**Background**

A university course in digital logic wants a small wooden car for each student to build and then program. An FPGA on board must drive it round an indoor obstacle course, against the clock and without help. The course needs about 60 cars a year. They are made by its own teaching workshop, which does light laser cutting and desktop printing. Cost matters a great deal: this is a cheap product.

**Goals**

- Steer with the front wheels, as a road car does, and drive a full circle inside 550 mm.
- Reach 0.3 m/s on a smooth floor.
- Notice course walls, 100 mm high, ahead and obliquely to both sides. Straight ahead this must happen 200 mm before the nose reaches them, in room light and daylight.
- Run for a two-hour class on one charge, and charge from a USB supply while switched off.
- Stand still while the FPGA is blank or loading. One switch must cut every drive.

**Constraints**

- At most 190 mm long, 115 mm wide and 120 mm high, over wires and at full steering lock; at most 350 g.
- At least 5 mm clear of the floor.
- A hand presses on the middle of the cab roof with 30 N, and a finger on the switch with 5 N.
- The course supplies the FPGA board: 44 x 68 mm, 5 V, 1 W, with a 2 x 20 pin row at 2.54 mm pitch, spare pins and a ten-way programming header. Its USB programmer, 22 x 50 x 12.5 mm, rides along so that logic can be reloaded at the track.
- There is no money for moulds or dies. Students assemble the car with hand tools and a soldering iron, and must be able to take it apart again.

# The design

## What the course asks of the car

Take 270 g, or 2.65 N, shared about equally by the axles. With a wheelbase of 90 mm and 30° of lock, the rear axle's middle runs on 90 / tan 30° = 156 mm. The nose corner then sweeps 230 mm, a 460 mm circle.

Turning away from a wall carries that corner 230 - 135 = 95 mm past the nose's starting line. The servo needs 0.06 s for 30°, another 21 mm at 0.35 m/s. The 200 mm of warning is therefore enough, but not generous.

The roof's middle lies 74.5 mm ahead of the rear axle. Of the hand's 30 N, 30 x 74.5 / 90 = 25 N goes to the front axle. With the car's own weight each front wheel carries about 13 N, and this sizes the steering.

## Four choices that fix the layout

| Question | Taken | Alternative, and why it loses |
|---|---|---|
| Front axle | Two knuckles on kingpins 32 mm apart | One beam turning on a centre pivot: at 30° the inner wheel's rear edge reaches x 55, y 21, where the motor ends (x 56.5) |
| Rear drive | A gearmotor for each wheel | One motor on a solid axle: at full lock the wheels follow 117 and 194 mm radii, so one must scrub |
| Carrier | One printed frame | Glued plywood: a 5 mm cheek does not fit the 4 mm between gearbox and wheel; a printed 2.5 mm lug leaves 1.5 mm |
| Energy | One 18650 cell and a 5 V converter | Four AA rechargeables: 58 x 50 mm of the 77 x 62 mm deck, where two boards must lie, and about 108 g against 45 g |

The frame's spine joins both axles. The cab stands on its front and a printed deck on its rear. Above the deck lie the FPGA board, then a sensor board whose front edge rests on the cab roof.

## Steering without slop

A 9 g servo hangs upside down on the front axle's line. Its horn and both steering arms are 17.5 mm long and parallel, so both wheels turn by the same angle. True road-car geometry would turn the inner wheel to 33° and the outer to 28°; here the wheels scrub slightly. If that widens the circle past 550 mm, the arms must splay.

If the front wheels slide while turning, they need 0.5 x 1.3 N x 22.5 mm = 15 N mm. The servo gives 60 N mm continuously and 180 N mm at stall.

Printed plastic on a screw thread would wear loose. Each pivot is therefore a brass sleeve clamped by its screw, with 0.1 mm of play in the piece that turns on it. At the kingpin, 13 N x 22.5 mm = 293 N mm bends a 4 mm sleeve with a 2.4 mm bore (5.5 mm³): 53 MPa, under half the 124 MPa at which soft C360 brass yields. The play allows 0.1 / 5.7, about 1° of camber.

The horn passes the kingpin brackets at full lock. A 1.5 mm chamfer leaves 0.9 mm; a square corner would leave 0.2 mm.

## Driving and stopping

Each 48:1 gearmotor turns at 1000°/s, so a 40 mm wheel gives 2.78 x 126 mm = 0.35 m/s. Its running torque of 0.025 N m gives 1.25 N at the tread. A rear wheel carries about 0.7 N and grips with about half of that, so it slips before the motor stalls. The gearbox's plastic case is the bearing.

Each motor has its own bridge, limited to 0.68 A. The peak is 2 x 0.68 + 0.7 (servo) + 0.3 (boards) = 2.4 A of the converter's 3 A. The logic slows the inner wheel to 117 / 194 = 60% at full lock. Resistors of 1 kilohm on the driver board, not drawn here, hold the bridge inputs low while the FPGA is blank.

## Seeing walls

Three pods each hold an infrared emitter below a phototransistor. One looks ahead and two look 45° outward. They stand on the sensor board, 73 mm above the floor at the emitters, high enough to look over the cab and low enough for a 100 mm wall. The receivers have a daylight filter, and the logic compares readings taken with the emitters on and off.

## Pieces, materials and processes

Sixty cars a year pay for no tooling, so every piece comes from a file.

| Pieces | Material | Process and what it asks |
|---|---|---|
| Cab sides, roof, bonnet, floor plate, nose bar, four wheels | 5 mm plywood | Laser: flat outlines; tabs in notches with 0.2 mm play |
| Frame, kingpin brackets, knuckles, tie rod, front bushes, hub discs, wheel spacers | White PETG | Printed solid on a flat face; pivots and pilots drilled to size |
| Chassis, board clamp | Red PETG | Printed; chassis at 30% infill, clamp solid |
| Pod rail, switch holder | Black ABS | Printed solid; the black pods must stop infrared |
| Sensor board, driver board | FR4 | Etched and soldered |

Gearmotors, servo, cell, power module, switch, connectors, sleeves and screws are bought. The FPGA board and programmer are supplied.

## Cell, switch and wires

The cell lies across the deck on foam tape, under a keeper on the board clamp. A protection strip is stuck to its back. The rocker switch sits in the converter's 5 V output: it cuts every load, while the cell can still charge.

Motor leads run back between the motors, through a clip under the frame and up a notch in the deck. A second clip keeps the supply leads off the right rear wheel. The servo lead leaves the back of the cab and arches to the sensor board. Keyed plugs at the cell, motors and supplies prevent reversed connections.

## Building it and opening it again

1. Screw servo and brackets to the frame; add knuckles, tie rod and horn.
2. Bolt on the gearmotors. Glue the cab and screw it on from below.
3. Add chassis, driver board, power module and cell.
4. Fit the FPGA board, its clamp and the sensor board; plug in the leads.
5. Fit the wheels, and plug in the cell last.

The cab stays one glued piece. The cell's foam tape is stretch-release, and the thread lock on the axle screws and horn pin is removable. The sensor board pulls off by hand once its plugs are out.

## Check against the brief

| Target | Verdict |
|---|---|
| 190 x 115 x 120 mm | Met: about 170 x 100 x 106, over wires and at full lock |
| 350 g | Met by estimate: 270 g |
| 5 mm floor clearance | To be tested: 5.7 mm nominal under the kingpin heads, about 5 mm with all play in bush and kingpin taken up |
| Front-wheel steering | Met |
| 550 mm circle | 460 mm by geometry; to be tested for wheel slip |
| 0.3 m/s | 0.35 m/s by calculation; to be tested |
| Walls 200 mm ahead of the nose | To be tested: an estimated 300 mm range, less 71 mm from pod to nose, leaves 229 mm |
| Oblique view, daylight | To be tested |
| Two hours | 2600 mAh / 1.1 A = 2.4 h; to be tested |
| USB charging while off, one switch | Met |
| Still while FPGA is blank | Inputs rest at an estimated 0.55 V at most; to be tested |
| 30 N on roof | To be tested: about 7 MPa in the cab sides' thinnest strips, 10 MPa in the brackets; the frame's narrow strips beside the servo also twist |
| 5 N on switch | To be tested: 4.3 N down, 17 mm from the shelf's 5.7 x 2.4 mm neck, bends it to about 13 MPa, with some twist besides |
| Supplied board and programmer | Board's size and pins met; behind a diode it gets 4.7 V, not 5 V, so its regulators' dropout must be checked; whether the programmer stays put in a bump is to be tested |
| No moulds or dies, hand assembly, taken apart again | No tooling: met. By hand: only if the cell is bought with its spot-welded tags on. Apart again: all but the glued cab, and the course must say whether that will do |
| Cheap | Not costed; the parts for 60 cars must be priced and the course asked for its limit |

Weak spots still open:

- There is no steering stop. If the logic runs past 30°, the horn meets a bracket at about 37°. A logic block that students don't edit must limit the servo's pulse.
- The bracket walls bend across their printed layers. They must be printed lying on one side.
- The programmer only lies in place, tethered by its ribbon, so a fall can throw it off. It needs a strap, which isn't in the model yet.
- At the peak load a nearly empty cell gives an estimated 4.5 A, close to the protection strip's 5 A. If the strip's lowest trip current proves to be under that peak, the motors' limit must come down.

design.py (build123d, millimetres) builds the pieces and their assembly, and ends with product, the parts list, where each made piece names the folder of its shop programs. Part 1 of 2:

FILE: design.py
"""FPGA-controlled wooden rover: x runs forward from the rear axle, y to the car's left, z up from the floor."""

import math

from build123d import *


UP = (Align.CENTER, Align.CENTER, Align.MIN)
DOWN = (Align.CENTER, Align.CENTER, Align.MAX)
SIDES = (-1, 1)  # right, left

# Stock and fits
ply = 5
joint_play = 0.2
running_play = 0.2
lead_in = 0.4
screw_d = 2.2  # thread-forming pan head screws, ST 2.2
small_screw_d = 2
sunk_head_d = 4.4  # countersunk screws
pilot_d = 1.8
pilot_mouth_d = pilot_d + 2 * lead_in
small_clear_d = 2.2
tight_pilot_d = 1.5  # in plywood and in the servo's shaft
nut_flats, nut_high = 4, 1.6  # ISO 10511 M2, without its collar
clear_d = 2.5
board_hole_d = 2.4
pcb = 1.6
thin, jumper = 1.2, 1.5  # wires: AWG 26 for 2 A, AWG 22 for 7 A
clip_wall, clip_length = 1.3, 3  # each clip takes four wires

# Running gear
wheel_d = 40
wheelbase = 90
wheel_seat = 36  # centre line to the wheels' inner faces
axle_z = wheel_d / 2
belly = 33.5  # top of the frame, on which cab and chassis stand
tread_notches = 120
tread_depth = 0.25
wheel_windows = 4
wheel_window = [(5.9, 2.4), (12, 4.3), (14.8, 9.6), (16.5, 6), (15, 0)]  # one half: along the radius, across
front_wheel_angle, rear_wheel_angle = 57, 7
bush_d, bush_flange_d, bush_flange = 6, 11, 1
bush_play, end_play = 0.4, 0.6
bush_length = ply + end_play
axle_d, axle_length, axle_clear_d = 3, 12, 3.3  # ISO 4762 M3
axle_knurl = 30
insert_d, insert_length, insert_hole = 4, 5, 7  # M3 heat-set insert
disc_d, disc_thick, disc_boss_d, disc_boss = 11.5, 1.2, 8, 0.6
spacer_d = 10  # behind each rear wheel

# Cab
cab_x = 54
cab_length, cab_width, cab_height = 81.5, 60, 33.5
cab_inside = cab_width - 2 * ply
roof_length = 41
nose_angle = 35
nose_slope = math.tan(math.radians(nose_angle))
arch_from, arch_to, arch_r = 9.5, 66.5, 7.5
arch_relief = 1  # the inner wheel passes this corner at full lock
sill, lintel = 14.5, 26.2
small_window_from, small_window_to = 5, 13.5
door_window_from, door_window_to = 18.2, 56.8
roof_tab, roof_tabs_at = 10.8, (10.6, 30.4)
bonnet_from, bonnet_to, bonnet_tab = 15.3, 38, 10.4  # down the slope from the roof's edge
floor_tab_at, nose_bar_at = 4.8, 71.2
floor_length, tongue_length, tongue_width = 10, 14.5, 17
nose_bar_shoulder = 1
floor_screws = [(10.8, 0), (5, -9), (5, 9)]

# Gearmotor, TT type
gearbox_y = 22.6
gearbox_back, gearbox_front, gearbox_high, gearbox_wide, gearbox_r = 11.2, 26, 22.4, 18.8, 5
gearbox_face = gearbox_y + gearbox_wide / 2
mount_x, mount_pitch, mount_d = 20.6, 17.5, 3  # the TT case's two through holes
mount_z = axle_z + mount_pitch / 2
pip_x, pip_d, pip_high = 11, 4, 1.8  # on its left face
bolt_d, bolt_length, bolt_head_d, bolt_clear_d = 2.5, 25, 4.7, 2.7  # ISO 7046 M2.5
bolt_nut_flats, bolt_nut_high = 5, 2  # ISO 10511 M2.5, without its collar
neck_end, neck_wide = 39.5, 16.8
hook_from, hook_to, hook_high, hook_out = 31.5, 38, 5, 1.8
tail_at, tail_size, tail_thick, tail_hole_d = 13.8, 5, 2.5, 2.8
shaft_d, shaft_flats, shaft_length, flats_length = 5.4, 3.7, 36, 8
shaft_shoulder = shaft_length / 2 - flats_length
can_d, can_flats, can_from, can_to = 20, 15, 27, 48  # 130-size motor
crimp_notch = 2.5
end_cap_to, motor_boss_d, motor_boss_to = 53, 10, 55
rotor_d, rotor_to = 2, 56.5
strap_thick, strap_from, strap_high, strap_waist = 1, 29.5, 13, 10
tag_x, tag_y, tag_z, bead_r = 50.8, -8.6, 6.2, 3.3

# Servo, 9 g class, hung with its output down on the front axle's line
servo_z = 18.6
servo_length, servo_wide, servo_high = 22.5, 12, 24.5
servo_middle = servo_wide / 2 - servo_length / 2
servo_dome_d, servo_dome = 11.6, 4
ear_z, ear_thick, ear_span, ear_pitch, ear_hole_d = 5.7, 2.5, 32.2, 27.6, 2.2
servo_outlet_z = 21.5
spline_d, spline_root_d, spline_teeth, spline_end = 4.8, 4.4, 20, 8
horn_z, horn_thick, horn_hub_d, horn_hub, horn_tip_d = 8, 1.6, 7, 5.6, 4.4
horn_holes, horn_hole_d = (7.7, 10.1, 12.5, 14.9), 1.2
horn_recess_d, horn_recess = 4.4, 1.2

# Steering: horn and both arms are equal and parallel
kingpin_y = 16
steering_arm = 17.5
steering_lock = 30  # set in the logic; the servo itself turns 90 each way
# Each pivot is a brass sleeve that its screw clamps fast; the mating piece turns on the sleeve
sleeve_play, sleeve_bore, sleeve_lead_in = 0.1, 2.4, 0.3
kingpin_sleeve = dict(d=4, length=11.5, flange_d=7, flange=0.5)
pivot_sleeve = dict(d=3, length=4.5, flange_d=4.5, flange=0.3)
horn_sleeve_d, horn_sleeve_length = 3, 4
kingpin_bore, pivot_bore, horn_bore = (d + sleeve_play for d in (kingpin_sleeve["d"], pivot_sleeve["d"], horn_sleeve_d))
foot_top, foot_thick = 13.7, 5.7
kingpin_play = 0.5  # end play between foot and knuckle
bracket_wide, bracket_inside, bracket_wall = 11, 6.5, 5
horn_relief = 1.5  # off the wall's inner corners, which the horn passes at full lock
bracket_screws = (-3, 3)
bracket_screw_y = bracket_inside + bracket_wall / 2
knuckle_z = foot_top + kingpin_play
knuckle_wide, knuckle_high = 8, 10.8
kingpin_seat = kingpin_sleeve["length"] - foot_thick - kingpin_play
knuckle_length = wheel_seat - end_play / 2 - kingpin_y
arm_thick, arm_wide, arm_inner, arm_outer, arm_elbow = 4.2, 7, 5.5, 11.5, 11.5
rod_wide, rod_thick, rod_eye_d = 5.2, 4, 6.2
rod_boss = 1.2  # more thread under each end
rod_top = knuckle_z - running_play / 2 - pivot_sleeve["flange"]

# Frame: a spine under chassis and cab
frame_thick, spine_wide = 4, 24
frame_back, tail_lug_back = -24, -17
head_from, head_to, head_wide = 55.5, 106, 26
frame_nose_wide = 12  # reaches under the cab's nose bar
rib_high, rib_wide = 1, 2
servo_play, lead_notch, lead_notch_wide = 0.4, 1.6, 4
yoke_from, yoke_to = 17.5, 25
lug_thick, lug_bottom = 2.5, 25
nut_block_length, nut_block_wide, nut_pocket = 9, 5, 3
tail_lug_wide, tail_lug_bottom = 7, 16.5
ear_boss_length, ear_boss_wide = 4.8, 8
motor_clip_z = 27.4
chassis_screws = [(-20.5, 0), (30, -4), (30, 4)]
frame_boss_d, frame_boss = 5.5, 6.5

# Chassis
deck_back, deck_front, deck_wide, deck_thick = -29, 48, 62, 3
deck_top = belly + deck_thick
cell_x, cell_d, cell_length = 44.5, 18.4, 65  # IEC 18650
cell_lug_length, cell_lug_thick, cell_lug_high, cell_end_play = 4, 3, 6, 0.7
cell_z = deck_top + cell_d / 2
cradle_wide, cradle_high, cradle_to, tape_thick = 40, 6.5, 53.5, 0.5  # the cell is bedded in it on foam tape
post_from, post_to, post_inner, post_outer = 23.5, 35, 17, 30.5
channel_wide, channel_deep = 2.4, 2.6  # across each front post, for the cell's leads
rear_notch_at, rear_notch = -9.5, (4.5, 12)  # the motor leads come up through it
deck_clip_at = (-25.6, -20.5, 42)
ledge_from, ledge_outer, ledge_thick = 18.5, 26, 1.5
rear_post_x, rear_post_length, rear_post_inner, rear_post_outer = -20, 6, 18, 28
board_boss_d, driver_boss, module_boss = 5, 3, 5  # the charging plug passes over the left rear wheel
post_hole = 9
clamp_from, clamp_to, clamp_thick = 18.5, 33, 2.4
keeper_wide, keeper_length, keeper_play = 24, 5, 0.3  # over the cell
clamp_ear_from, clamp_ear_to, clamp_ear_inner, clamp_ear_outer = 9, 22, 28.8, 36.5
clamp_notch_from, clamp_notch_outer = 12, 32.5
clamp_screw = (27, 22.5)
clamp_shelf = [(30, post_outer), (22, 37), (9, 51), (5, 51), (1, 48), (1, 46), (clamp_ear_from, 35), (clamp_ear_from, clamp_notch_outer), (clamp_from, clamp_notch_outer), (clamp_from, post_outer)]  # under the switch holder

# Pin headers at 2.54 pitch
pitch, pin, pin_out, pin_tail, pin_hole_d = 2.54, 0.64, 6, 3, 1
socket_high, plug_high, contact = 8.5, 14, pin - 0.02
key_wall, key_wall_high, key_rib, key_rib_high = 0.9, 9, 0.7, 8  # polarise the supply plug

# Keyed side-entry connectors; sizes along the plug's way, across and high; tails: how far the solder pins stand behind the mouth
motor_link = dict(ways=2, step=2, shell=(7.6, 5.9, 4.8), plug=(6.8, 4.6, 3.4), inside=4.8, tails=6.25)  # JST PH, 2 A
power_link = dict(ways=2, step=2.5, shell=(11.5, 7.4, 6.1), plug=(7.5, 5.7, 4.1), inside=5.5, tails=9.2)  # JST XH, 3 A
cell_link = dict(ways=3, step=3, shell=(9.9, 12.6, 5.6), plug=(14, 9.8, 4), inside=6.5, tails=8.9)  # Micro-Fit 3.0, 5 A
link_key, link_pin = 1.6, 0.5

# Logic board
logic_top = 56
logic_back, logic_front, logic_wide = -23, 21, 68
logic_screw_y = 22.5
stack_x, stack_y, stack_pins = 15.5, 5.8, 20
feed_y = -30.2
spare_rows_at, spare_pins = (-19.5, 3), 12
control_rows = 3  # the control plug takes the last rows; its blanked way lies over a clipped pin
control_y = (spare_pins - control_rows) / 2 * pitch
jack_at, jack_wide, jack_high, jack_length, jack_face = (3, -39), 9, 11, 14.4, 3.5  # 5.5 x 2.1 barrel socket
jack_axis, jack_bore, jack_pin = 6.5, 6.3, 2
box_at, box_size, box_floor, box_pins = (-15.5, -29.7), (20.3, 8.9, 9), 2.5, 5  # 10-way IDC box header
fpga_at, fpga_body, fpga_span, fpga_high = (-5, 14), 20, 22, 1.5  # TQFP-144
logic_cap_d, logic_cap_high = 5, 5
logic_caps = [(2, -1), (-12, -1), (-1, 29), (-14, 29)]
logic_regulators = [(-11, -20), (1, -12)]

# Programmer, its ribbon and the main switch
programmer_at, programmer_angle, programmer_size = (-5, -6), 2, (22, 50, 12.5)
programmer_z = logic_top + logic_cap_high
idc_size, idc_slot_z, idc_bridge = (17.3, 6, 16), 13, 1.8
ribbon_pitch, ribbon_cores, ribbon_fold_r = 1.27, 10, 2.5
switch_body, switch_flange, switch_rocker = (8.5, 13, 10), (10.5, 15, 1.5), (6.5, 10, 2)  # KCD11 rocker
switch_at, switch_tilt, switch_turn = (6.6, 40, 75.2), 30, 35
wing_wide, wing_barb, wing_from, panel = 3, 0.6, 6.2, 1.5  # its snap wings, and the panel that they take
holder_back, holder_front, holder_screws = 0.5, 6.5, (-5, 5)  # the holder's foot, from the switch's base
holder_z = logic_top + clamp_thick
holder_screw_x = (holder_back + holder_front) / 2
holder_place = Location((*switch_at[:2], holder_z), switch_turn)
switch_seat = Location((0, 0, switch_at[2] - holder_z), (0, switch_tilt, 0))
holder_holes = [tuple((holder_place * Location((holder_screw_x, y))).position)[:2] for y in holder_screws]
tie_at, tie_d, tie_loop = (-11, 5, 82.9), 1.4, (17.5, 5.6)

# Sensor board
sensor_z = logic_top + pitch + socket_high
sensor_top = sensor_z + pcb
sensor_back, sensor_front, sensor_wide = 11.5, 56.5, 65  # its front edge lies on the cab's roof
supply_header_at, servo_header_at = (16.5, -26.8), (24, -16.8)
display_at, display_size, display_rows, display_pins = (28, 6), (14, 30, 7.5), 10.16, 6  # four digits of 0.36 inch
digit_pitch, digit_size, segment = 7.5, (8.2, 4.2), 0.7

# Pod rail
rail_from, rail_to, rail_half, rail_high = 53, 58, 32, 3.4
rail_ear_at, rail_ear_d = (50.4, 12), 5.8
rail_insert_d, rail_insert_length = 3, 3  # M2 heat-set insert
pod_high, pod_foot, pod_top, pod_r = 14.6, 10.8, 7, 0.8
middle_pod_at, middle_pod_length = (55.5, 0), 8
side_pod_at, side_pod_length, side_pod_angle = (53.3, 31.3), 10, 45
pods = [(*middle_pod_at, 0, middle_pod_length), *[(side_pod_at[0], s * side_pod_at[1], s * side_pod_angle, side_pod_length) for s in SIDES]]
lamp_seat, lamp_lead, lamp_flange, lamp_hole_d = 1, 0.6, 0.8, 0.8
emitter = dict(d=5, length=8.6, z=4.2, behind=3.6)  # T-1 3/4 lamp
receiver = dict(d=3, length=5.2, z=10.8, behind=6.5)  # T-1 lamp

# Boards on the deck
driver_z, module_z = deck_top + driver_boss, deck_top + module_boss
driver_at, driver_size = (1.5, -9.5), (33, 28)
driver_holes = [(-13.3, -10.8), (-13.3, 10.8), (13.3, -10.8)]
driver_pads = {  # two pigtails, soldered before the board goes in
    "onward": [(-6, -11.5), (-2.5, -11.5)],
    "control": [(x, 11.5) for x in (-7.5, -5, -2.5, 0)],
}
motor_sockets = [(-driver_size[0] / 2, s * 3.6, 180) for s in SIDES]  # mouth and heading: to the open rear
power_socket = (driver_size[0] / 2, 9, 0)
module_at, module_size = (1.5, 17.5), (25, 24)
module_holes = [(-10, 9.5), (10, -9.5)]
module_pads = [(10.5, 2), (10.5, -2)]  # 5 V out: plus, minus
cell_socket = (-module_size[0] / 2, -5.2, 180)
guard_size, guard_pads, guard_tape = (4, 30, 0.8), (13, 8), 0.3  # the protection strip on the cell's back, and its pads, in and out
board_screws = [(x + at[0], y + at[1], z) for holes, at, z in ((driver_holes, driver_at, driver_z), (module_holes, module_at, module_z)) for x, y in holes]


def span(x0, x1, y0, y1):
    """A rectangle between its edges."""
    with BuildSketch(mode=Mode.PRIVATE) as sketch:
        with Locations(((x0 + x1) / 2, (y0 + y1) / 2)):
            Rectangle(abs(x1 - x0), abs(y1 - y0))
    return sketch.sketch


def flatted(d, flats):
    """A circle with two flats square to x."""
    with BuildSketch(mode=Mode.PRIVATE) as sketch:
        Circle(d / 2)
        Rectangle(flats, 2 * d, mode=Mode.INTERSECT)
    return sketch.sketch


def spline():
    """The servo's 20-tooth output spline."""
    radii = (spline_d / 2, spline_root_d / 2)
    with BuildSketch(mode=Mode.PRIVATE) as sketch:
        Polygon(*[Vector(radii[k % 2], 0).rotate(Axis.Z, k * 180 / spline_teeth) for k in range(2 * spline_teeth)], align=None)
    return sketch.sketch


def ribbon_section():
    with BuildSketch(mode=Mode.PRIVATE) as sketch:
        Rectangle((ribbon_cores - 1) * ribbon_pitch, 0.8)
        with GridLocations(ribbon_pitch, 1, ribbon_cores, 1):
            Circle(0.6)
    return sketch.sketch


def clip_section(wire_d, root):
    """A keyhole round four wires, which go in one by one through its mouth at +y; its foot reaches back to root."""
    bore = 2.6 * wire_d
    with BuildSketch(mode=Mode.PRIVATE) as sketch:
        Circle(bore / 2 + clip_wall)
        Rectangle(bore + 2 * clip_wall, root, align=(Align.CENTER, Align.MAX))
        Circle(bore / 2, mode=Mode.SUBTRACT)
        Rectangle(0.9 * wire_d, 2 * bore, align=(Align.CENTER, Align.MIN), mode=Mode.SUBTRACT)
    return sketch.sketch


def link_ways(link):
    return [(k - (link["ways"] - 1) / 2) * link["step"] for k in range(link["ways"])]


def link_holes(link, x, y, heading):
    """Where the pins of a side-entry socket enter its board."""
    return [tuple(Vector(x, y) + Vector(-link["tails"], way).rotate(Axis.Z, heading))[:2] for way in link_ways(link)]


def pin_grid(along_x, along_y, at=(0, 0)):
    return [(at[0] + (i - (along_x - 1) / 2) * pitch, at[1] + (k - (along_y - 1) / 2) * pitch) for i in range(along_x) for k in range(along_y)]


def moved(points, by):
    return [(x + by[0], y + by[1]) for x, y in points]


def facing(x, y, z, side, angle=0):
    """A place whose z points out of that side of the car, turned by angle as seen from the right."""
    return Location((x, y, z), (0, -angle, 0)) * Location((0, 0, 0), (-side * 90, 0, 0))


def from_below(x, y, z):
    return Location((x, y, z), (180, 0, 0))


def lamp_holes(pod, lamp):
    """Where the two leads of a pod's lamp enter the sensor board."""
    x, y, angle, _ = pod
    return [tuple(Vector(x, y) + Vector(-lamp["behind"], s * pitch / 2).rotate(Axis.Z, angle))[:2] for s in SIDES]


def display_holes():
    return [(s * display_rows / 2, s * y) for s in SIDES for _, y in pin_grid(1, display_pins)]


# ---------------------------------------------------------------- plywood


def make_cab_side():
    nose_height = cab_height - (cab_length - roof_length) * nose_slope
    with BuildPart() as side:
        with BuildSketch() as outline:
            Polygon((0, 0), (cab_length, 0), (cab_length, nose_height), (roof_length, cab_height), (0, cab_height), align=None)
            with Locations(((arch_from + arch_to) / 2, 0)):
                SlotOverall(arch_to - arch_from, 2 * arch_r, mode=Mode.SUBTRACT)
            chamfer(outline.vertices().sort_by_distance((arch_from, 0, 0))[0], arch_relief)
            add(span(small_window_from, small_window_to, sill, lintel), mode=Mode.SUBTRACT)
            Polygon((door_window_from, sill), (door_window_to, sill), (door_window_to - (lintel - sill) / nose_slope, lintel), (door_window_from, lintel), align=None, mode=Mode.SUBTRACT)
            with Locations(*[(x, cab_height) for x in roof_tabs_at]):
                Rectangle(roof_tab + joint_play, 2 * ply, mode=Mode.SUBTRACT)
            with Locations((floor_tab_at, 0), (nose_bar_at, 0)):
                Rectangle(ply + joint_play, 2 * ply, mode=Mode.SUBTRACT)
            with Locations(Location((roof_length, cab_height), -nose_angle) * Location((bonnet_to - bonnet_tab / 2, 0))):
                Rectangle(bonnet_tab + joint_play, 2 * ply, mode=Mode.SUBTRACT)
        extrude(amount=ply)
    return side.part


def make_roof():
    with BuildPart() as roof:
        with BuildSketch():
            add(span(0, roof_length, -cab_inside / 2, cab_inside / 2))
            with Locations(*[(x, 0) for x in roof_tabs_at]):
                Rectangle(roof_tab, cab_width)
        extrude(amount=ply)
    return roof.part


def make_bonnet():
    with BuildPart() as bonnet:
        with BuildSketch():
            add(span(bonnet_from, bonnet_to, -cab_inside / 2, cab_inside / 2))
            add(span(bonnet_to - bonnet_tab, bonnet_to, -cab_width / 2, cab_width / 2))
        extrude(amount=ply)
    return bonnet.part


def make_floor_plate():
    with BuildPart() as plate:
        with BuildSketch():
            add(span(0, floor_length, -cab_inside / 2, cab_inside / 2))
            add(span(0, tongue_length, -tongue_width / 2, tongue_width / 2))
            with Locations((floor_tab_at, 0)):
                Rectangle(ply, cab_width)
            with Locations(*floor_screws):
                Circle(tight_pilot_d / 2, mode=Mode.SUBTRACT)
        extrude(amount=ply)
    return plate.part


def make_nose_bar():
    with BuildPart() as bar:
        with BuildSketch():
            add(span(-cab_width / 2, cab_width / 2, 0, ply))
            add(span(-cab_inside / 2, cab_inside / 2, 0, ply + nose_bar_shoulder))
        extrude(amount=ply)
    return bar.part


def wheel_face():
    """A disc with a notched tread and four Y-shaped windows."""
    with BuildSketch(mode=Mode.PRIVATE) as face:
        Circle(wheel_d / 2)
        with PolarLocations(wheel_d / 2, tread_notches, start_angle=180 / tread_notches):
            RegularPolygon(tread_depth, 4, mode=Mode.SUBTRACT)
        with PolarLocations(0, wheel_windows):
            Polygon(*[(u, -v) for u, v in wheel_window], *wheel_window[-2::-1], align=None, mode=Mode.SUBTRACT)
    return face.sketch


def make_front_wheel():
    with BuildPart() as wheel:
        with BuildSketch():
            add(wheel_face())
            Circle((bush_d + bush_play) / 2, mode=Mode.SUBTRACT)
        extrude(amount=ply)
    return wheel.part


def make_rear_wheel():
    with BuildPart() as wheel:
        with BuildSketch():
            add(wheel_face())
            add(flatted(shaft_d + joint_play / 2, shaft_flats + joint_play / 2), mode=Mode.SUBTRACT)  # TT gearmotor shaft
        extrude(amount=ply)
    return wheel.part


# ---------------------------------------------------------------- printed pieces


def make_front_bush():
    """Clamped to the knuckle by the axle screw; the wheel runs on its sleeve."""
    with BuildPart() as bush:
        Cylinder(bush_d / 2, bush_length, align=UP)
        chamfer(bush.edges().filter_by(GeomType.CIRCLE).sort_by(Axis.Z)[0], lead_in)
        with Locations((0, 0, bush_length)):
            Cylinder(bush_flange_d / 2, bush_flange, align=UP)
        Hole(axle_clear_d / 2)
    return bush.part


def make_hub_disc():
    with BuildPart() as disc:
        Cylinder(disc_d / 2, disc_thick, align=UP)
        Cylinder(disc_boss_d / 2, disc_thick + disc_boss, align=UP)
        chamfer(disc.faces().sort_by(Axis.Z)[-1].edges(), lead_in)
        with Locations((0, 0, disc_thick + disc_boss)):
            CounterSinkHole(clear_d / 2, sunk_head_d / 2, counter_sink_angle=90)
    return disc.part


def make_wheel_spacer():
    """Carries the hub screw's pull from the wheel to the end of the shaft's flats."""
    with BuildPart() as spacer:
        with BuildSketch():
            Circle(spacer_d / 2)
            add(flatted(shaft_d + running_play, shaft_flats + running_play), mode=Mode.SUBTRACT)  # TT gearmotor shaft
        extrude(amount=wheel_seat - gearbox_y - shaft_shoulder)
    return spacer.part


def make_frame():
    """Origin on its top face, over the rear axle."""
    gearbox_top = axle_z + gearbox_high / 2 - belly
    tail_face = gearbox_y - tail_thick / 2
    tail_lug_front = -gearbox_back - running_play
    block_face = gearbox_y - gearbox_wide / 2 - running_play
    servo_x = wheelbase + servo_middle
    ear_top = servo_z + ear_z + ear_thick - belly
    with BuildPart() as frame:
        with BuildSketch():
            add(span(frame_back, head_from, -spine_wide / 2, spine_wide / 2))
            add(span(head_from, head_to, -head_wide / 2, head_wide / 2))
            add(span(head_to, cab_x + nose_bar_at, -frame_nose_wide / 2, frame_nose_wide / 2))
            add(span(tail_lug_back, tail_lug_front, -tail_face, tail_face))
        extrude(amount=-frame_thick)
        # The yoke lies on both gearboxes and reaches down their outer faces
        with BuildSketch(Plane.YZ.offset(yoke_from)) as yoke:
            add(span(-gearbox_face, gearbox_face, gearbox_top, 0))
            for s in SIDES:
                add(span(s * gearbox_face, s * (gearbox_face + lug_thick), lug_bottom - belly, 0))
            corners = yoke.vertices().group_by(Axis.Y)
            chamfer(corners[0].sort_by(Axis.X)[1:3] + corners[-1].sort_by(Axis.X)[:1] + corners[-1].sort_by(Axis.X)[-1:], lead_in)
        extrude(amount=yoke_to - yoke_from)
        # Behind each gearbox a block holds the nut of the bolt through its upper mounting hole
        with Locations(*[(mount_x, s * (block_face - nut_block_wide / 2)) for s in SIDES]):
            Box(nut_block_length, nut_block_wide, belly - lug_bottom + lead_in, align=DOWN)
        with BuildSketch(*[Plane(facing(mount_x, s * gearbox_y, mount_z - belly, s)) for s in SIDES]):
            RegularPolygon((bolt_nut_flats + running_play) / 2, 6, major_radius=False)
        extrude(amount=-gearbox_wide / 2 - nut_pocket, mode=Mode.SUBTRACT)
        # The motor leads' clip, over the shafts' inner ends
        with BuildSketch(Plane.YZ):
            with Locations(Location((0, motor_clip_z - belly), 180)):
                add(clip_section(thin, belly - motor_clip_z))
        extrude(amount=clip_length / 2, both=True)
        # Lugs for the gearboxes' tails
        with BuildSketch(Plane.YZ.offset(tail_lug_back)) as lugs:
            for s in SIDES:
                add(span(s * tail_face, s * (tail_face - tail_lug_wide), tail_lug_bottom - belly, 0))
            chamfer(lugs.vertices().group_by(Axis.Y)[0], lead_in)
        extrude(amount=tail_lug_front - tail_lug_back)
        # Two ribs locate both kingpin brackets; the front one is the axle's cross beam
        seat = bracket_wide / 2 + running_play
        with BuildSketch():
            add(span(wheelbase - seat - rib_wide, wheelbase - seat, -head_wide / 2, head_wide / 2))
            add(span(wheelbase + seat, head_to, -head_wide / 2, head_wide / 2))
        extrude(amount=-frame_thick - rib_high)
        # Bosses for the servo's ears, its window with a notch that lets the lead through, and a pocket for each nut
        window = servo_length + 2 * servo_play
        with Locations(*[(servo_x + s * (window + ear_boss_length) / 2, 0) for s in SIDES]):
            Box(ear_boss_length, ear_boss_wide, -ear_top, align=DOWN)
        with BuildSketch():
            with Locations((servo_x, 0)):
                Rectangle(window, servo_wide + 2 * servo_play)
                SlotCenterToCenter(ear_pitch, small_clear_d)
            add(span(servo_x, servo_x + servo_length / 2 + lead_notch, -lead_notch_wide / 2, lead_notch_wide / 2))
        extrude(amount=ear_top, mode=Mode.SUBTRACT)
        with BuildSketch():
            with Locations(*[(servo_x + s * ear_pitch / 2, 0) for s in SIDES]):
                RegularPolygon((nut_flats + running_play / 2) / 2, 6, major_radius=False)
        extrude(amount=-nut_high, mode=Mode.SUBTRACT)
        with Locations(*chassis_screws):
            Cylinder(frame_boss_d / 2, frame_boss, align=DOWN)
            CounterSinkHole(pilot_d / 2, pilot_mouth_d / 2, counter_sink_angle=90)
        with Locations(*moved(floor_screws, (cab_x, 0)), *[(wheelbase + x, s * bracket_screw_y) for x in bracket_screws for s in SIDES]):
            Hole(clear_d / 2)
        with Locations(*[facing(mount_x, s * (gearbox_face + lug_thick), mount_z - belly, s) for s in SIDES]):
            CounterSinkHole(bolt_clear_d / 2, bolt_head_d / 2, lug_thick + gearbox_wide + running_play + nut_block_wide, 90)
        with Locations(Plane.XZ):
            with Locations((-tail_at, axle_z - belly)):
                Hole(pilot_d / 2)
    return frame.part


def make_kingpin_bracket():
    """Origin on the kingpin, on top of the foot; the wall stands toward +y."""
    wall_from = kingpin_y - bracket_inside - bracket_wall
    top = belly - frame_thick - foot_top
    with BuildPart() as bracket:
        with BuildSketch():
            Circle(bracket_wide / 2)
            add(span(-bracket_wide / 2, bracket_wide / 2, 0, wall_from + bracket_wall))
        extrude(amount=-foot_thick)
        with BuildSketch():
            add(span(-bracket_wide / 2, bracket_wide / 2, wall_from, wall_from + bracket_wall))
        extrude(amount=top)
        chamfer(bracket.edges().filter_by(Axis.Z).group_by(Axis.Y)[-1], horn_relief)
        chamfer(bracket.faces().sort_by(Axis.Z)[-1].edges().filter_by(Axis.Y), lead_in)
        with Locations(from_below(0, 0, -foot_thick)):
            CounterSinkHole(kingpin_bore / 2, kingpin_bore / 2 + sleeve_lead_in, counter_sink_angle=90)
        with Locations(*[(x, kingpin_y - bracket_screw_y, top) for x in bracket_screws]):
            CounterSinkHole(pilot_d / 2, pilot_mouth_d / 2, post_hole, 90)
    return bracket.part


def make_right_knuckle():
    """Origin on the kingpin, on its underside."""
    with BuildPart() as knuckle:
        with BuildSketch():
            Circle(knuckle_wide / 2)
            add(span(-knuckle_wide / 2, knuckle_wide / 2, -knuckle_length, 0))
        extrude(amount=knuckle_high)
        with BuildSketch() as arm:
            Polygon((0, -arm_outer), (steering_arm + arm_wide / 2, -arm_outer), (steering_arm + arm_wide / 2, 0), (steering_arm - arm_wide / 2, 0), (arm_elbow, -arm_inner), (0, -arm_inner), align=None)
            fillet(arm.vertices().group_by(Axis.Y)[0].sort_by(Axis.X)[-1], arm_wide / 2)
            with Locations((steering_arm, 0)):
                Circle(arm_wide / 2)
        extrude(amount=arm_thick)
        with Locations(from_below(0, 0, 0)):
            CounterSinkHole(kingpin_sleeve["d"] / 2, kingpin_sleeve["d"] / 2 + sleeve_lead_in, kingpin_seat, 90)
            Hole(pilot_d / 2)
        with Locations(from_below(steering_arm, 0, 0)):
            CounterSinkHole(pivot_bore / 2, pivot_bore / 2 + sleeve_lead_in, counter_sink_angle=90)
        with Locations(Plane.XZ.offset(knuckle_length)):
            with Locations((0, axle_z - knuckle_z)):
                CounterSinkHole(insert_d / 2, insert_d / 2 + lead_in / 2, insert_hole, 90)
    return knuckle.part


def make_left_knuckle():
    with BuildPart() as knuckle:
        mirror(make_right_knuckle(), about=Plane.XZ)
    return knuckle.part


def make_tie_rod():
    with BuildPart() as rod:
        with BuildSketch():
            SlotCenterToCenter(2 * kingpin_y, rod_wide, rotation=90)
            Circle(rod_eye_d / 2)
        extrude(amount=rod_thick)
        with Locations(from_below(0, 0, 0)):
            CounterSinkHole(horn_bore / 2, horn_bore / 2 + sleeve_lead_in, counter_sink_angle=90)
        with Locations(*[(0, s * kingpin_y) for s in SIDES]):
            Cylinder(rod_wide / 2, rod_boss, align=DOWN)
            Hole(pilot_d / 2)
    return rod.part


def make_chassis():
    """Origin on its underside, over the rear axle."""
    post_top = logic_top - belly
    board_seat = post_top - pcb
    lug_inner = cell_length / 2 + cell_end_play
    with BuildPart() as chassis:
        with BuildSketch():
            add(span(deck_back, deck_front, -deck_wide / 2, deck_wide / 2))
            add(span(deck_front - cell_lug_length, deck_front, -lug_inner, lug_inner))
            with Locations((deck_back, rear_notch_at)):
                RectangleRounded(2 * rear_notch[0], rear_notch[1], 1.5, mode=Mode.SUBTRACT)
        extrude(amount=deck_thick)
        with BuildSketch(Plane.XZ):
            add(span(post_to, cradle_to, 0, cradle_high))
        extrude(amount=cradle_wide / 2, both=True)
        with Locations(facing(cell_x, 0, cell_z - belly, -1)):
            Cylinder(cell_d / 2 + tape_thick, cradle_wide, mode=Mode.SUBTRACT)
        # Lugs at the cell's ends
        with BuildSketch(Plane.YZ.offset(deck_front)) as lugs:
            for s in SIDES:
                add(span(s * lug_inner, s * (lug_inner + cell_lug_thick), 0, cell_lug_high))
            chamfer(lugs.vertices().group_by(Axis.Y)[-1].sort_by(Axis.X)[1:3], lead_in)
        extrude(amount=-cell_lug_length)
        # Front posts carry the clamp; their ledges and the rear posts carry the logic board
        with BuildSketch():
            for s in SIDES:
                add(span(post_from, post_to, s * post_inner, s * post_outer))
        extrude(amount=post_top)
        with BuildSketch(Plane.XZ):
            with Locations((post_to, cell_z - belly)):
                Polygon((0, -channel_wide / 2), (0, channel_wide / 2 + channel_deep), (-channel_deep, channel_wide / 2), (-channel_deep, -channel_wide / 2), align=None)
        extrude(amount=post_outer, both=True, mode=Mode.SUBTRACT)
        with BuildSketch(Plane.XZ.offset(post_inner), Plane.XZ.offset(-ledge_outer)):
            ledge_under = board_seat - ledge_thick
            Polygon((post_from, ledge_under - (post_from - ledge_from)), (post_from, board_seat), (ledge_from, board_seat), (ledge_from, ledge_under), align=None)
        extrude(amount=ledge_outer - post_inner)
        with BuildSketch():
            with Locations(*[(rear_post_x, s * (rear_post_inner + rear_post_outer) / 2) for s in SIDES]):
                RectangleRounded(rear_post_length, rear_post_outer - rear_post_inner, 1)
        extrude(amount=board_seat)
        # A clip keeps the switch's and the sensor board's leads off the rear wheel
        clip_x, clip_y, clip_z = deck_clip_at
        with BuildSketch(Plane.XZ.offset(-clip_y)):
            with Locations((clip_x, clip_z - belly)):
                add(clip_section(jumper, clip_z - belly))
        extrude(amount=clip_length / 2, both=True)
        for x, y, z in board_screws:
            with Locations((x, y)):
                Cylinder(board_boss_d / 2, z - belly, align=UP)
                Hole(pilot_d / 2)
        with Locations(*[(clamp_screw[0], s * clamp_screw[1], post_top) for s in SIDES], *[(rear_post_x, s * logic_screw_y, board_seat) for s in SIDES]):
            CounterSinkHole(pilot_d / 2, pilot_mouth_d / 2, post_hole, 90)
        with Locations(*chassis_screws):
            Hole(clear_d / 2)
    return chassis.part


def make_board_clamp():
    """Holds down the logic board's front edge and corners, and the cell, and carries the switch holder; the ears are notched round the pin headers."""
    with BuildPart() as clamp:
        with BuildSketch():
            add(span(clamp_from, clamp_to, -post_outer, post_outer))
            for s in SIDES:
                add(span(clamp_ear_from, clamp_ear_to, s * clamp_ear_inner, s * clamp_ear_outer))
            add(span(clamp_notch_from, clamp_from, -clamp_notch_outer, clamp_notch_outer), mode=Mode.SUBTRACT)
            add(span(clamp_to, cell_x + keeper_length / 2, -keeper_wide / 2, keeper_wide / 2))
            Polygon(*clamp_shelf, align=None)
            with Locations(*holder_holes):
                Circle(clear_d / 2, mode=Mode.SUBTRACT)
        extrude(amount=clamp_thick)
        with Locations((cell_x, 0)):
            Box(keeper_length, keeper_wide, logic_top - deck_top - cell_d - keeper_play, align=DOWN)
        with Locations(*[(clamp_screw[0], s * clamp_screw[1], clamp_thick) for s in SIDES]):
            CounterSinkHole(clear_d / 2, sunk_head_d / 2, counter_sink_angle=90)
    return clamp.part


def make_switch_holder():
    """A stalk behind the programmer; the switch snaps into its head, which is open at the back for tags and leads. Origin on its underside, under the switch's base."""
    deep, wide, high = switch_body[0] + running_play, switch_body[1] + running_play, switch_body[2]
    front_low, front_high, back_high = ((switch_seat * Location((x, 0, z))).position for x, z in ((deep / 2 + panel, 0), (deep / 2 + panel, high), (-deep / 2, high)))
    with BuildPart() as holder:
        with BuildSketch(Plane.XZ):
            Polygon((holder_back, 0), (holder_front, 0), (holder_front, post_hole), (front_low.X, front_low.Z), (front_high.X, front_high.Z), (back_high.X, back_high.Z), (holder_back, back_high.Z - panel), align=None)
        extrude(amount=wide / 2 + panel, both=True)
        # KCD11 panel cut-out with its lead-in, and a window for each wing
        with Locations(switch_seat * Location((deep / 2, 0, -running_play))):
            Box(2 * deep, wide, 2 * high, align=(Align.MAX, Align.CENTER, Align.MIN), mode=Mode.SUBTRACT)
        with BuildSketch(Plane(switch_seat * Location((0, 0, high - lead_in)))):
            Rectangle(deep, wide)
        extrude(amount=lead_in, taper=-45, mode=Mode.SUBTRACT)
        with Locations(switch_seat * Location((0, 0, wing_from))):
            Box(wing_wide + 2 * running_play, 2 * wide, high - panel - wing_from, align=UP, mode=Mode.SUBTRACT)
        with Locations(*[from_below(holder_screw_x, y, 0) for y in holder_screws]):
            CounterSinkHole(pilot_d / 2, pilot_mouth_d / 2, post_hole, 90)
    return holder.part


def make_pod_rail():
    """Three tapered pods on one rail; origin on its underside, over the rear axle."""
    with BuildPart() as rail:
        with BuildSketch():
            add(span(rail_from, rail_to, -rail_half, rail_half))
        extrude(amount=rail_high)
        chamfer(rail.edges().group_by(Axis.Z)[-1].sort_by(Axis.X)[-1], pod_r)
        with BuildSketch():
            with Locations(*[(rail_ear_at[0], s * rail_ear_at[1]) for s in SIDES]):
                Circle(rail_ear_d / 2)
                Rectangle(rail_ear_d, rail_ear_d, align=(Align.MIN, Align.CENTER))
        extrude(amount=rail_high)
        for x, y, angle, length in pods:
            back = Location((x, y), angle)
            for z, wide in ((0, pod_foot), (pod_high, pod_top)):
                with BuildSketch(back * Location((length / 2, 0, z))):
                    RectangleRounded(length, wide, pod_r)
            loft()
            # Each lamp's flange stops on a shoulder; the wall between the bores keeps the emitter's light from the receiver
            for lamp in (emitter, receiver):
                bore, seat = lamp["d"] / 2 + running_play / 2, (lamp["d"] + lamp_flange) / 2 + running_play / 2
                with BuildSketch(back * Location((0, 0, lamp["z"]))):
                    Polygon((-lamp["behind"], 0), (length + lead_in, 0), (length + lead_in, bore + 2 * lead_in), (length - lead_in, bore), (lamp_seat, bore), (lamp_seat, seat), (-lamp["behind"], seat), align=None)
                revolve(axis=Axis((x, y, lamp["z"]), Vector(1, 0).rotate(Axis.Z, angle)), mode=Mode.SUBTRACT)
        with Locations(*[(rail_ear_at[0], s * rail_ear_at[1]) for s in SIDES]):
            Hole(rail_insert_d / 2)
    return rail.part


# ---------------------------------------------------------------- circuit boards


def make_sensor_board():
    leads = pin_grid(2, stack_pins, (stack_x, stack_y)) + pin_grid(2, 1, (stack_x, feed_y)) + pin_grid(2, 1, supply_header_at) + pin_grid(3, 1, servo_header_at)
    fine_leads = moved(display_holes(), display_at) + [hole for pod in pods for lamp in (emitter, receiver) for hole in lamp_holes(pod, lamp)]
    with BuildPart() as board:
        with BuildSketch():
            add(span(sensor_back, sensor_front, -sensor_wide / 2, sensor_wide / 2))
            with Locations(*[(rail_ear_at[0], s * rail_ear_at[1]) for s in SIDES]):
                Circle(board_hole_d / 2, mode=Mode.SUBTRACT)
            with Locations(*leads):
                Circle(pin_hole_d / 2, mode=Mode.SUBTRACT)
            with Locations(*fine_leads):
                Circle(lamp_hole_d / 2, mode=Mode.SUBTRACT)
        extrude(amount=pcb)
    return board.part


def make_driver_board():
    with BuildPart() as board:
        with BuildSketch():
            Rectangle(*driver_size)
            with Locations(*driver_holes):
                Circle(board_hole_d / 2, mode=Mode.SUBTRACT)
            with Locations(*link_holes(power_link, *power_socket)):
                Circle(pin_hole_d / 2, mode=Mode.SUBTRACT)
            with Locations(*[hole for socket in motor_sockets for hole in link_holes(motor_link, *socket)]):
                Circle(lamp_hole_d / 2, mode=Mode.SUBTRACT)
        extrude(amount=pcb)
    return board.part


# ---------------------------------------------------------------- bought: gearmotor, origin on the middle of its output shaft


def make_gearbox():
    with BuildPart() as box:
        with BuildSketch(Plane.XZ) as outline:
            add(span(-gearbox_back, gearbox_front, -gearbox_high / 2, gearbox_high / 2))
            fillet(outline.vertices().group_by(Axis.X)[0], gearbox_r)
        extrude(amount=gearbox_wide / 2, both=True)
        # Seam between the two halves
        with BuildSketch(Plane.XZ):
            add(outline.sketch_local)
            add(offset(outline.sketch_local, -running_play, mode=Mode.PRIVATE), mode=Mode.SUBTRACT)
        extrude(amount=running_play / 2, both=True, mode=Mode.SUBTRACT)
        with Locations(facing(pip_x, gearbox_wide / 2, 0, 1)):
            Cylinder(pip_d / 2, pip_high, align=UP)
        with BuildSketch(Plane.YZ.offset(gearbox_front - running_play)):
            add(flatted(gearbox_high - running_play, neck_wide))
        extrude(amount=neck_end - gearbox_front + running_play)
        with BuildSketch(Plane.YZ.offset(can_from)):
            add(flatted(can_d, can_flats))
        extrude(amount=neck_end, mode=Mode.SUBTRACT)
        with BuildSketch():
            Polygon((hook_from, neck_wide / 2), (hook_to, neck_wide / 2), (hook_from + hook_out, neck_wide / 2 + hook_out), (hook_from, neck_wide / 2 + hook_out), align=None)
            mirror(about=Plane.XZ)
        extrude(amount=hook_high / 2, both=True)
        with Locations((-gearbox_back - tail_size, 0)):
            Box(tail_size + running_play, tail_thick, tail_size, align=(Align.MIN, Align.CENTER, Align.CENTER))
        with Locations(Plane.XZ):
            Hole(shaft_d / 2 + running_play / 4)
            with Locations((-tail_at, 0)):
                Hole(tail_hole_d / 2)
            with Locations(*[(mount_x, s * mount_pitch / 2) for s in SIDES]):
                Hole(mount_d / 2)
    return box.part


def make_output_shaft():
    with BuildPart() as shaft:
        with BuildSketch(Plane.XZ):
            add(flatted(shaft_d, shaft_flats))
        extrude(amount=shaft_length / 2, both=True)
        with Locations(Plane.XZ):
            Cylinder(shaft_d / 2, 2 * shaft_shoulder)
        with Locations(Plane.XZ.offset(shaft_length / 2), Plane.XZ.offset(-shaft_length / 2)):
            Hole(pilot_d / 2, post_hole)
    return shaft.part


def make_motor_can():
    with BuildPart() as can:
        with BuildSketch(Plane.YZ.offset(can_from)):
            add(flatted(can_d, can_flats))
        extrude(amount=can_to - can_from)
        # Notches for the tabs that hold the end cap
        with Locations(*[(can_to, 0, s * can_d / 2) for s in SIDES]):
            Box(2 * crimp_notch, crimp_notch, 1, mode=Mode.SUBTRACT)
        with Locations(Plane.YZ.offset(can_to)):
            Cylinder(rotor_d / 2, rotor_to - can_to, align=UP)
    return can.part


def make_motor_end_cap():
    with BuildPart() as cap:
        with BuildSketch(Plane.YZ.offset(can_to)):
            add(flatted(can_d, can_flats))
        extrude(amount=end_cap_to - can_to)
        with BuildSketch(Plane.YZ.offset(end_cap_to)):
            add(flatted(motor_boss_d, motor_boss_d - rotor_d))
        extrude(amount=motor_boss_to - end_cap_to)
        with Locations(Plane.YZ):
            Cylinder(rotor_d / 2, rotor_to, align=UP, mode=Mode.SUBTRACT)
    return cap.part


def make_motor_strap():
    outer = neck_wide / 2 + strap_thick
    with BuildPart() as strap:
        with BuildSketch() as plan:
            add(span(strap_from, end_cap_to + strap_thick, -outer, outer))
            fillet(plan.vertices().group_by(Axis.X)[-1], 2 * strap_thick)
            add(span(strap_from, end_cap_to, -neck_wide / 2, neck_wide / 2), mode=Mode.SUBTRACT)
        extrude(amount=strap_high / 2, both=True)
        with BuildSketch(Plane.XZ):
            with Locations(((strap_from + neck_end) / 2 + strap_thick / 2, 0)):
                RectangleRounded(neck_end - strap_from + strap_thick, strap_high, strap_thick)
            add(span(neck_end, can_to, -strap_waist / 2, strap_waist / 2))
            add(span(can_to, rotor_to, -strap_high / 2, strap_high / 2))
            add(span(hook_from, hook_to, -(hook_high + running_play) / 2, (hook_high + running_play) / 2), mode=Mode.SUBTRACT)
        extrude(amount=outer, both=True, mode=Mode.INTERSECT)
        with Locations(*[(tag_x, tag_y, s * tag_z) for s in SIDES]):
            Sphere(bead_r)
        with BuildSketch(Plane.YZ.offset(can_from)):
            add(flatted(can_d, can_flats))
        extrude(amount=end_cap_to - can_from, mode=Mode.SUBTRACT)
        with Locations(Plane.YZ):
            Cylinder((motor_boss_d + running_play) / 2, rotor_to, align=UP, mode=Mode.SUBTRACT)
    return strap.part


# ---------------------------------------------------------------- bought: servo, origin on its output axis at the gear cover


def make_servo_case():
    with BuildPart() as case:
        with BuildSketch():
            with Locations((servo_middle, 0)):
                RectangleRounded(servo_length, servo_wide, 0.8)
        extrude(amount=servo_high)
        with BuildSketch(Plane.XY.offset(ear_z)):
            with Locations((servo_middle, 0)):
                RectangleRounded(ear_span, servo_wide, 0.8)
                with Locations(*[(s * ear_pitch / 2, 0) for s in SIDES]):
                    Circle(ear_hole_d / 2, mode=Mode.SUBTRACT)
        extrude(amount=ear_thick)
        with BuildSketch():
            Circle(servo_dome_d / 2)
            with Locations((-servo_dome_d / 2, 0)):
                Circle(servo_dome_d / 4)
        extrude(amount=-servo_dome)
        # Seams of the three-part case
        with BuildSketch(*[Plane.XY.offset(z) for z in (ear_z + 2 * ear_thick, servo_high - servo_dome)]):
            with Locations((servo_middle, 0)):
                Rectangle(ear_span, 2 * servo_wide)
                RectangleRounded(servo_length - lead_in, servo_wide - lead_in, 0.6, mode=Mode.SUBTRACT)
        extrude(amount=-running_play, mode=Mode.SUBTRACT)
        Cylinder(spline_d / 2 + running_play / 4, servo_dome, align=DOWN, mode=Mode.SUBTRACT)
    return case.part


def make_servo_output():
    with BuildPart() as output:
        Cylinder(spline_d / 2, servo_dome, align=DOWN)
        with BuildSketch(Plane.XY.offset(-servo_dome)):
            add(spline())
        extrude(amount=servo_dome - spline_end)
        with Locations((0, 0, -spline_end)):
            Hole(tight_pilot_d / 2, 6)
    return output.part


def make_servo_horn():
    """Origin on the output axis, on its underside."""
    with BuildPart() as horn:
        with BuildSketch():
            Polygon((0, -horn_hub_d / 2 + lead_in), (steering_arm, -horn_tip_d / 2), (steering_arm, horn_tip_d / 2), (0, horn_hub_d / 2 - lead_in), align=None)
            with Locations((steering_arm, 0)):
                Circle(horn_tip_d / 2)
        extrude(amount=horn_thick)
        Cylinder(horn_hub_d / 2, horn_hub, align=UP)
        with BuildSketch(Plane.XY.offset(servo_z - spline_end - horn_z)):
            add(spline())
        extrude(amount=horn_hub, mode=Mode.SUBTRACT)
        Cylinder(horn_recess_d / 2, horn_recess, align=UP, mode=Mode.SUBTRACT)
        Hole(ear_hole_d / 2)
        with Locations(*[(x, 0) for x in horn_holes]):
            Hole(horn_hole_d / 2)
        with Locations((steering_arm, 0)):
            Hole(small_clear_d / 2)  # drilled out for the pin
    return horn.part


# ---------------------------------------------------------------- bought: cell, along z with its plus pole on top

pole_d, pole_high, sleeve_mouth_d = 7, 0.6, 12.5
ring_bore, ring_thick = 9.8, 0.4
pole_tag_d, pole_tag_thick = 9.6, 0.2
vents, vent_r, vent_wide, vent_angle = 4, 3.9, 0.9, 50


def make_cell():
    with BuildPart() as cell:
        Cylinder(cell_d / 2, cell_length, align=UP)
        fillet(cell.edges().filter_by(GeomType.CIRCLE), 0.8)
        with BuildSketch(Plane.XY.offset(cell_length)):
            Circle(sleeve_mouth_d / 2)
            Circle(pole_d / 2, mode=Mode.SUBTRACT)
        extrude(amount=-pole_high, mode=Mode.SUBTRACT)
    return cell.part


def make_insulator_ring():
    with BuildPart() as ring:
        Cylinder((sleeve_mouth_d - running_play) / 2, ring_thick, align=UP)
        Hole(ring_bore / 2)
    return ring.part


def make_pole_tag():
    """A nickel disc with the cap's vents and a pip for the lead's solder."""
    with BuildPart() as tag:
        with BuildSketch():
            Circle(pole_tag_d / 2)
            with PolarLocations(0, vents):
                SlotArc(Edge.make_circle(vent_r, start_angle=0, end_angle=vent_angle), vent_wide, mode=Mode.SUBTRACT)
        extrude(amount=pole_tag_thick)
        Cone(pole_tag_d / 4, pole_tag_d / 6, pole_high, align=UP)
    return tag.part


def make_cell_tape():
    """As it lies in the cradle; origin on the middle of the cell."""
    with BuildPart() as tape:
        with BuildSketch(Plane.XZ):
            Circle(cell_d / 2 + tape_thick)
            Circle(cell_d / 2, mode=Mode.SUBTRACT)
            add(span(-cell_d, cell_d, -cell_d, belly + cradle_high - cell_z), mode=Mode.INTERSECT)
        extrude(amount=cradle_wide / 2, both=True)
    return tape.part


# ---------------------------------------------------------------- bought: connectors, standing on z = 0


def pin_header(along_x, along_y, tail, clipped=None):
    with BuildPart(mode=Mode.PRIVATE) as header:
        Box(along_x * pitch, along_y * pitch, pitch, align=UP)
        with BuildSketch(Plane.XY.offset(-tail)):
            with Locations(*pin_grid(along_x, along_y)):
                Rectangle(pin, pin)
        extrude(amount=tail + pitch + pin_out)
        if clipped:
            with Locations((*clipped, pitch)):
                Box(pitch, pitch, pin_out, align=UP, mode=Mode.SUBTRACT)
    return header.part


def pin_socket(along_x, along_y):
    with BuildPart(mode=Mode.PRIVATE) as socket:
        Box(along_x * pitch, along_y * pitch, socket_high, align=UP)
        with Locations(*pin_grid(along_x, along_y)):
            Box(pin, pin, socket_high + pin_tail, align=UP)
            Box(contact, contact, pin_out + lead_in, align=UP, mode=Mode.SUBTRACT)
    return socket.part


def crimp_plug(ways):
    with BuildPart(mode=Mode.PRIVATE) as plug:
        Box(ways * pitch, pitch, plug_high, align=UP)
        with Locations(*pin_grid(ways, 1)):
            Box(contact, contact, pin_out + lead_in, align=UP, mode=Mode.SUBTRACT)
            with Locations((0, 0, plug_high)):
                Box(1.8, 1.8, 1, align=DOWN, mode=Mode.SUBTRACT)
            with Locations((0, -pitch / 2, plug_high / 2)):
                Box(1.5, 0.6, 4, mode=Mode.SUBTRACT)
    return plug.part

def side_socket(link, tail):
    """Origin under the middle of its mouth, which faces +x; the slot in its roof takes the plug's key."""
    high, (_, plug_wide, plug_thick), inside = link["shell"][2], link["plug"], link["inside"]
    back = (Align.MAX, Align.CENTER, Align.CENTER)
    with BuildPart(mode=Mode.PRIVATE) as socket:
        Box(*link["shell"], align=(Align.MAX, Align.CENTER, Align.MIN))
        with Locations((0, 0, high / 2)):
            Box(inside, plug_wide + running_play, plug_thick + running_play, align=back, mode=Mode.SUBTRACT)
            Box(inside, link_key + running_play, high, align=(Align.MAX, Align.CENTER, Align.MIN), mode=Mode.SUBTRACT)
        for y in link_ways(link):
            with Locations((-1, y, high / 2)):
                Box(inside - 1, link_pin, link_pin, align=back)
            if tail:
                with Locations((-link["tails"], y)):
                    Box(link_pin, link_pin, tail, align=DOWN)
    return socket.part


def side_plug(link):
    """As it sits in its socket, from the same origin."""
    length, _, plug_thick = link["plug"]
    front, grip = (Align.MIN, Align.CENTER, Align.CENTER), link_pin - pin + contact
    with BuildPart(mode=Mode.PRIVATE) as plug:
        with Locations((-link["inside"], 0, link["shell"][2] / 2)):
            Box(*link["plug"], align=front)
            chamfer(plug.faces().sort_by(Axis.X)[0].edges(), lead_in)
            with Locations((1, 0, plug_thick / 2)):
                Box(length - 1, link_key, link_key, align=front)
            with Locations(*[(0, y) for y in link_ways(link)]):
                Box(link["inside"], grip, grip, align=front, mode=Mode.SUBTRACT)
                with Locations((length - 1, 0)):
                    Box(1, jumper, jumper, align=front, mode=Mode.SUBTRACT)
    return plug.part


def make_motor_socket():
    return side_socket(motor_link, pin_tail)


def make_motor_plug():
    return side_plug(motor_link)


def make_power_socket():
    return side_socket(power_link, pin_tail)


def make_power_plug():
    return side_plug(power_link)


def make_cell_socket():
    return side_socket(cell_link, 0)


def make_cell_plug():
    return side_plug(cell_link)


def make_stack_pins():
    return pin_header(2, stack_pins, 0)


def make_spare_pins():
    return pin_header(2, spare_pins, 0, clipped=(pitch / 2, control_y))


def make_feed_pins():
    return pin_header(2, 1, 0)


def make_supply_header():
    """Its back wall stops the rib of a plug that is turned round."""
    with BuildPart() as header:
        add(pin_header(2, 1, pin_tail))
        with BuildSketch(Plane.YZ):
            add(span(pitch / 2, pitch / 2 + key_wall, 0, pitch))
            add(span(pitch / 2 + running_play, pitch / 2 + key_wall, 0, key_wall_high))
        extrude(amount=pitch, both=True)
    return header.part


def make_servo_header():
    return pin_header(3, 1, pin_tail)


def make_stack_socket():
    return pin_socket(2, stack_pins)


def make_feed_socket():
    return pin_socket(2, 1)


def make_supply_plug():
    with BuildPart() as plug:
        add(crimp_plug(2))
        with BuildSketch(Plane.YZ):
            Polygon((0, 0), (0, key_rib_high), (-pitch / 2, key_rib_high), (-pitch / 2 - key_rib, key_rib_high / 2), (-pitch / 2 - key_rib, 0), align=None)
        extrude(amount=lead_in, both=True)
    return plug.part


def make_control_plug():
    """The middle way of its front row is blanked."""
    blank = (pitch / 2, 0)
    with BuildPart() as plug:
        Box(2 * pitch, control_rows * pitch, plug_high, align=UP)
        with Locations(*[way for way in pin_grid(2, control_rows) if way != blank]):
            Box(contact, contact, pin_out + lead_in, align=UP, mode=Mode.SUBTRACT)
            with Locations((0, 0, plug_high)):
                Box(1.8, 1.8, 1, align=DOWN, mode=Mode.SUBTRACT)
    return plug.part


def make_servo_plug():
    return crimp_plug(3)


def make_barrel_socket():
    """Its mouth faces -y, at y = 0."""
    with BuildPart() as socket:
        with BuildSketch(Plane.XZ):
            add(span(-jack_wide / 2, jack_wide / 2, 0, jack_axis))
            with Locations((0, jack_axis)):
                Circle(jack_high - jack_axis - lead_in)
        extrude(amount=-jack_length)
        Box(jack_wide, jack_face, jack_high, align=(Align.CENTER, Align.MIN, Align.MIN))
        with BuildSketch(Plane.XZ):
            with Locations((0, jack_axis)):
                Circle(jack_bore / 2)
                Circle(jack_pin / 2, mode=Mode.SUBTRACT)
        extrude(amount=jack_face - jack_length, mode=Mode.SUBTRACT)
        with Locations(Plane.XZ):
            with Locations((0, jack_axis)):
                Hole(jack_bore / 2, jack_pin)
    return socket.part


def make_box_header():
    with BuildPart() as header:
        Box(*box_size, align=UP)
        with Locations((0, 0, box_floor)):
            Box(idc_size[0] + running_play, idc_size[1] + running_play, box_size[2], align=UP, mode=Mode.SUBTRACT)
            with Locations((0, idc_size[1] / 2)):
                Box(4.2, box_size[1] / 2, box_size[2], align=UP, mode=Mode.SUBTRACT)
            with Locations(*pin_grid(box_pins, 2)):
                Box(pin, pin, pin_out, align=UP)
        # Moulding recess in its outer wall
        with Locations((-box_size[0] / 5, -box_size[1] / 2, box_size[2] / 2)):
            Box(5, 2 * running_play, 4, mode=Mode.SUBTRACT)
    return header.part


def make_ribbon_plug():
    """Keyed IDC socket with its strain relief."""
    with BuildPart() as plug:
        Box(*idc_size, align=UP)
        with Locations((0, idc_size[1] / 2)):
            Box(3.8, 2, pin_out, align=UP)
        with BuildSketch(Plane.XZ):
            with Locations((0, idc_size[2])):
                Trapezoid(idc_size[0] - 2 * pitch, idc_bridge, 50, align=(Align.CENTER, Align.MIN))
        extrude(amount=idc_size[1] / 2, both=True)
        with Locations(*pin_grid(box_pins, 2)):
            Box(contact, contact, pin_out + lead_in, align=UP, mode=Mode.SUBTRACT)
        with BuildSketch(Plane.XZ):
            with Locations((0, idc_slot_z), (0, idc_slot_z - 2 * ribbon_fold_r)):
                add(ribbon_section())
        extrude(amount=idc_size[1] / 2, both=True, mode=Mode.SUBTRACT)
    return plug.part


def make_ribbon_fold():
    """The ribbon's end: through the plug's contacts, round toward -y and back under the strain relief."""
    with BuildPart() as fold:
        with BuildSketch(Plane.XZ):
            with Locations((0, ribbon_fold_r)):
                add(ribbon_section())
        revolve(axis=Axis.X, revolution_arc=180)
        with BuildSketch(Plane.XZ):
            with Locations(*[(0, s * ribbon_fold_r) for s in SIDES]):
                add(ribbon_section())
        extrude(amount=-idc_size[1])
    return fold.part


# ---------------------------------------------------------------- bought: logic board, programmer, power module, switch


def make_logic_board():
    with BuildPart() as board:
        with BuildSketch():
            add(span(logic_back, logic_front, -logic_wide / 2, logic_wide / 2))
            with Locations(*[(rear_post_x, s * logic_screw_y) for s in SIDES]):
                Circle(clear_d / 2, mode=Mode.SUBTRACT)
        extrude(amount=-pcb)
    return board.part


def make_fpga():
    with BuildPart() as chip:
        Box(fpga_body, fpga_body, fpga_high, align=UP)
        chamfer(chip.edges().group_by(Axis.Z)[-1], lead_in)
        Box(fpga_span, fpga_body - 2, fpga_high / 3, align=UP)
        Box(fpga_body - 2, fpga_span, fpga_high / 3, align=UP)
    return chip.part


def make_logic_regulator():
    """SOT-223."""
    with BuildPart() as chip:
        Box(6.5, 3.5, 1.7, align=UP)
        Box(3, 7, 0.3, align=UP)
    return chip.part


def make_logic_capacitor():
    with BuildPart() as can:
        Cylinder(logic_cap_d / 2, logic_cap_high, align=UP)
        fillet(can.edges().sort_by(Axis.Z)[-1], lead_in)
    return can.part


def make_programmer():
    """Origin under the middle of its ribbon end."""
    wide, length, high = programmer_size
    with BuildPart() as case:
        with BuildSketch():
            RectangleRounded(wide, length, 2.5, align=(Align.CENTER, Align.MIN))
        extrude(amount=high)
        fillet(case.edges().group_by(Axis.Z)[-1] + case.edges().group_by(Axis.Z)[0], 0.8)
        # Seam between its two shells, and the recess for its label
        with BuildSketch(Plane((0, length / 2, high / 2))):
            Rectangle(2 * wide, 2 * length)
            RectangleRounded(wide - 2 * lead_in, length - 2 * lead_in, 2.5 - lead_in, mode=Mode.SUBTRACT)
        extrude(amount=running_play, both=True, mode=Mode.SUBTRACT)
        with BuildSketch(Plane((0, length / 2, high))):
            RectangleRounded(wide - 4, length - 6, 1)
        extrude(amount=-running_play, mode=Mode.SUBTRACT)
        with Locations(Plane.XZ):
            with Locations((0, high / 2)):
                Box(idc_size[0] + running_play, idc_size[1] + running_play, 2 * (pin_out + lead_in), mode=Mode.SUBTRACT)
                with Locations((0, idc_size[1] / 2)):
                    Box(4.2, 2.4, 2 * (pin_out + lead_in), mode=Mode.SUBTRACT)
                with Locations(*[(x, y, -pin_out - lead_in) for x, y in pin_grid(box_pins, 2)]):
                    Box(pin, pin, pin_out, align=UP)
        with Locations((0, length, high / 2)):
            Box(7.7, 12, 4, mode=Mode.SUBTRACT)  # mini USB socket
    return case.part


def make_power_module():
    with BuildPart() as module:
        with BuildSketch():
            RectangleRounded(*module_size, 1)
            with Locations(*module_holes):
                Circle(clear_d / 2, mode=Mode.SUBTRACT)
        extrude(amount=pcb)
        with Locations((3.5, -6, pcb)):
            Box(7, 6.6, 3, align=UP)  # boost inductor
        with Locations((3.5, 1.5, pcb)):
            Box(4, 5, 1.5, align=UP)  # charger and converter
        with BuildSketch(Plane.XZ.offset(-module_size[1] / 2)):
            with Locations((0, pcb + 1.5)):
                RectangleRounded(8.9, 3.2, 1.2)  # USB-C charging socket
        extrude(amount=6)
        with Locations((0, module_size[1] / 2, pcb + 1.6)):
            Box(7.5, 10, 2, mode=Mode.SUBTRACT)
    return module.part


def make_protection_strip():
    """Origin on the middle of the cell, to whose back its foam tape sticks; the thermistor lies in the tape."""
    high, length, thick = guard_size
    face = -cell_d / 2 - guard_tape - thick
    with BuildPart() as strip:
        with BuildSketch(Plane.XZ):
            add(span(face, 0, -high / 2, high / 2))
            Circle(cell_d / 2, mode=Mode.SUBTRACT)
        extrude(amount=length / 2, both=True)
        with Locations(Plane.YZ.offset(face)):
            with Locations(*[(-k * 4, 0) for k in range(3)]):
                Box(1.6, 2.9, 1.1, align=DOWN)  # monitor and two switch pairs, SOT-23-6
    return strip.part


def make_main_switch():
    """Its two tags are bent up along the back, and sleeved."""
    end, wing_to = switch_body[1] / 2, switch_body[2] - panel - running_play / 2
    with BuildPart() as switch:
        Box(*switch_body, align=UP)
        with Locations(*[(0, s * end, 1) for s in SIDES]):
            Box(wing_wide + 2 * running_play, 4 * wing_barb + 2 * running_play, switch_body[2], align=UP, mode=Mode.SUBTRACT)
        with BuildSketch(Plane.YZ):
            Polygon((end - wing_barb, 0), (end, 0), (end, wing_from), (end + wing_barb, wing_to), (end - wing_barb, wing_to), align=None)
            mirror(about=Plane.YZ)
        extrude(amount=wing_wide / 2, both=True)
        with Locations((0, 0, switch_body[2])):
            Box(*switch_flange, align=UP)
        with BuildSketch(Plane.YZ):
            with Locations((0, switch_body[2] + switch_flange[2])):
                Polygon((-switch_rocker[1] / 2, 0), (switch_rocker[1] / 2, 0), (switch_rocker[1] / 2, switch_rocker[2]), (0, lead_in), align=None)
        extrude(amount=switch_rocker[0] / 2, both=True)
        with Locations(*[(-switch_body[0] / 2, s * pitch, 1) for s in SIDES]):
            Box(2, 3, 7, align=UP)
    return switch.part


def make_twist_tie():
    length, high = tie_loop
    with BuildPart() as tie:
        with BuildSketch(Plane.XZ):
            SlotOverall(length + tie_d, high + tie_d)
            SlotOverall(length - tie_d, high - tie_d, mode=Mode.SUBTRACT)
        extrude(amount=tie_d / 2, both=True)
        fillet(tie.edges(), tie_d / 3)
        knot = Vector(length / 4, 0, high / 2)
        with Locations(knot):
            Cylinder(tie_d, 4, align=UP)
        for way, reach in (((-6, -2, 4), 8), ((8, 3, 0), 9)):
            with Locations(Plane(knot + Vector(0, 0, 3), z_dir=way)):
                Cylinder(0.3, reach, align=UP)
    return tie.part
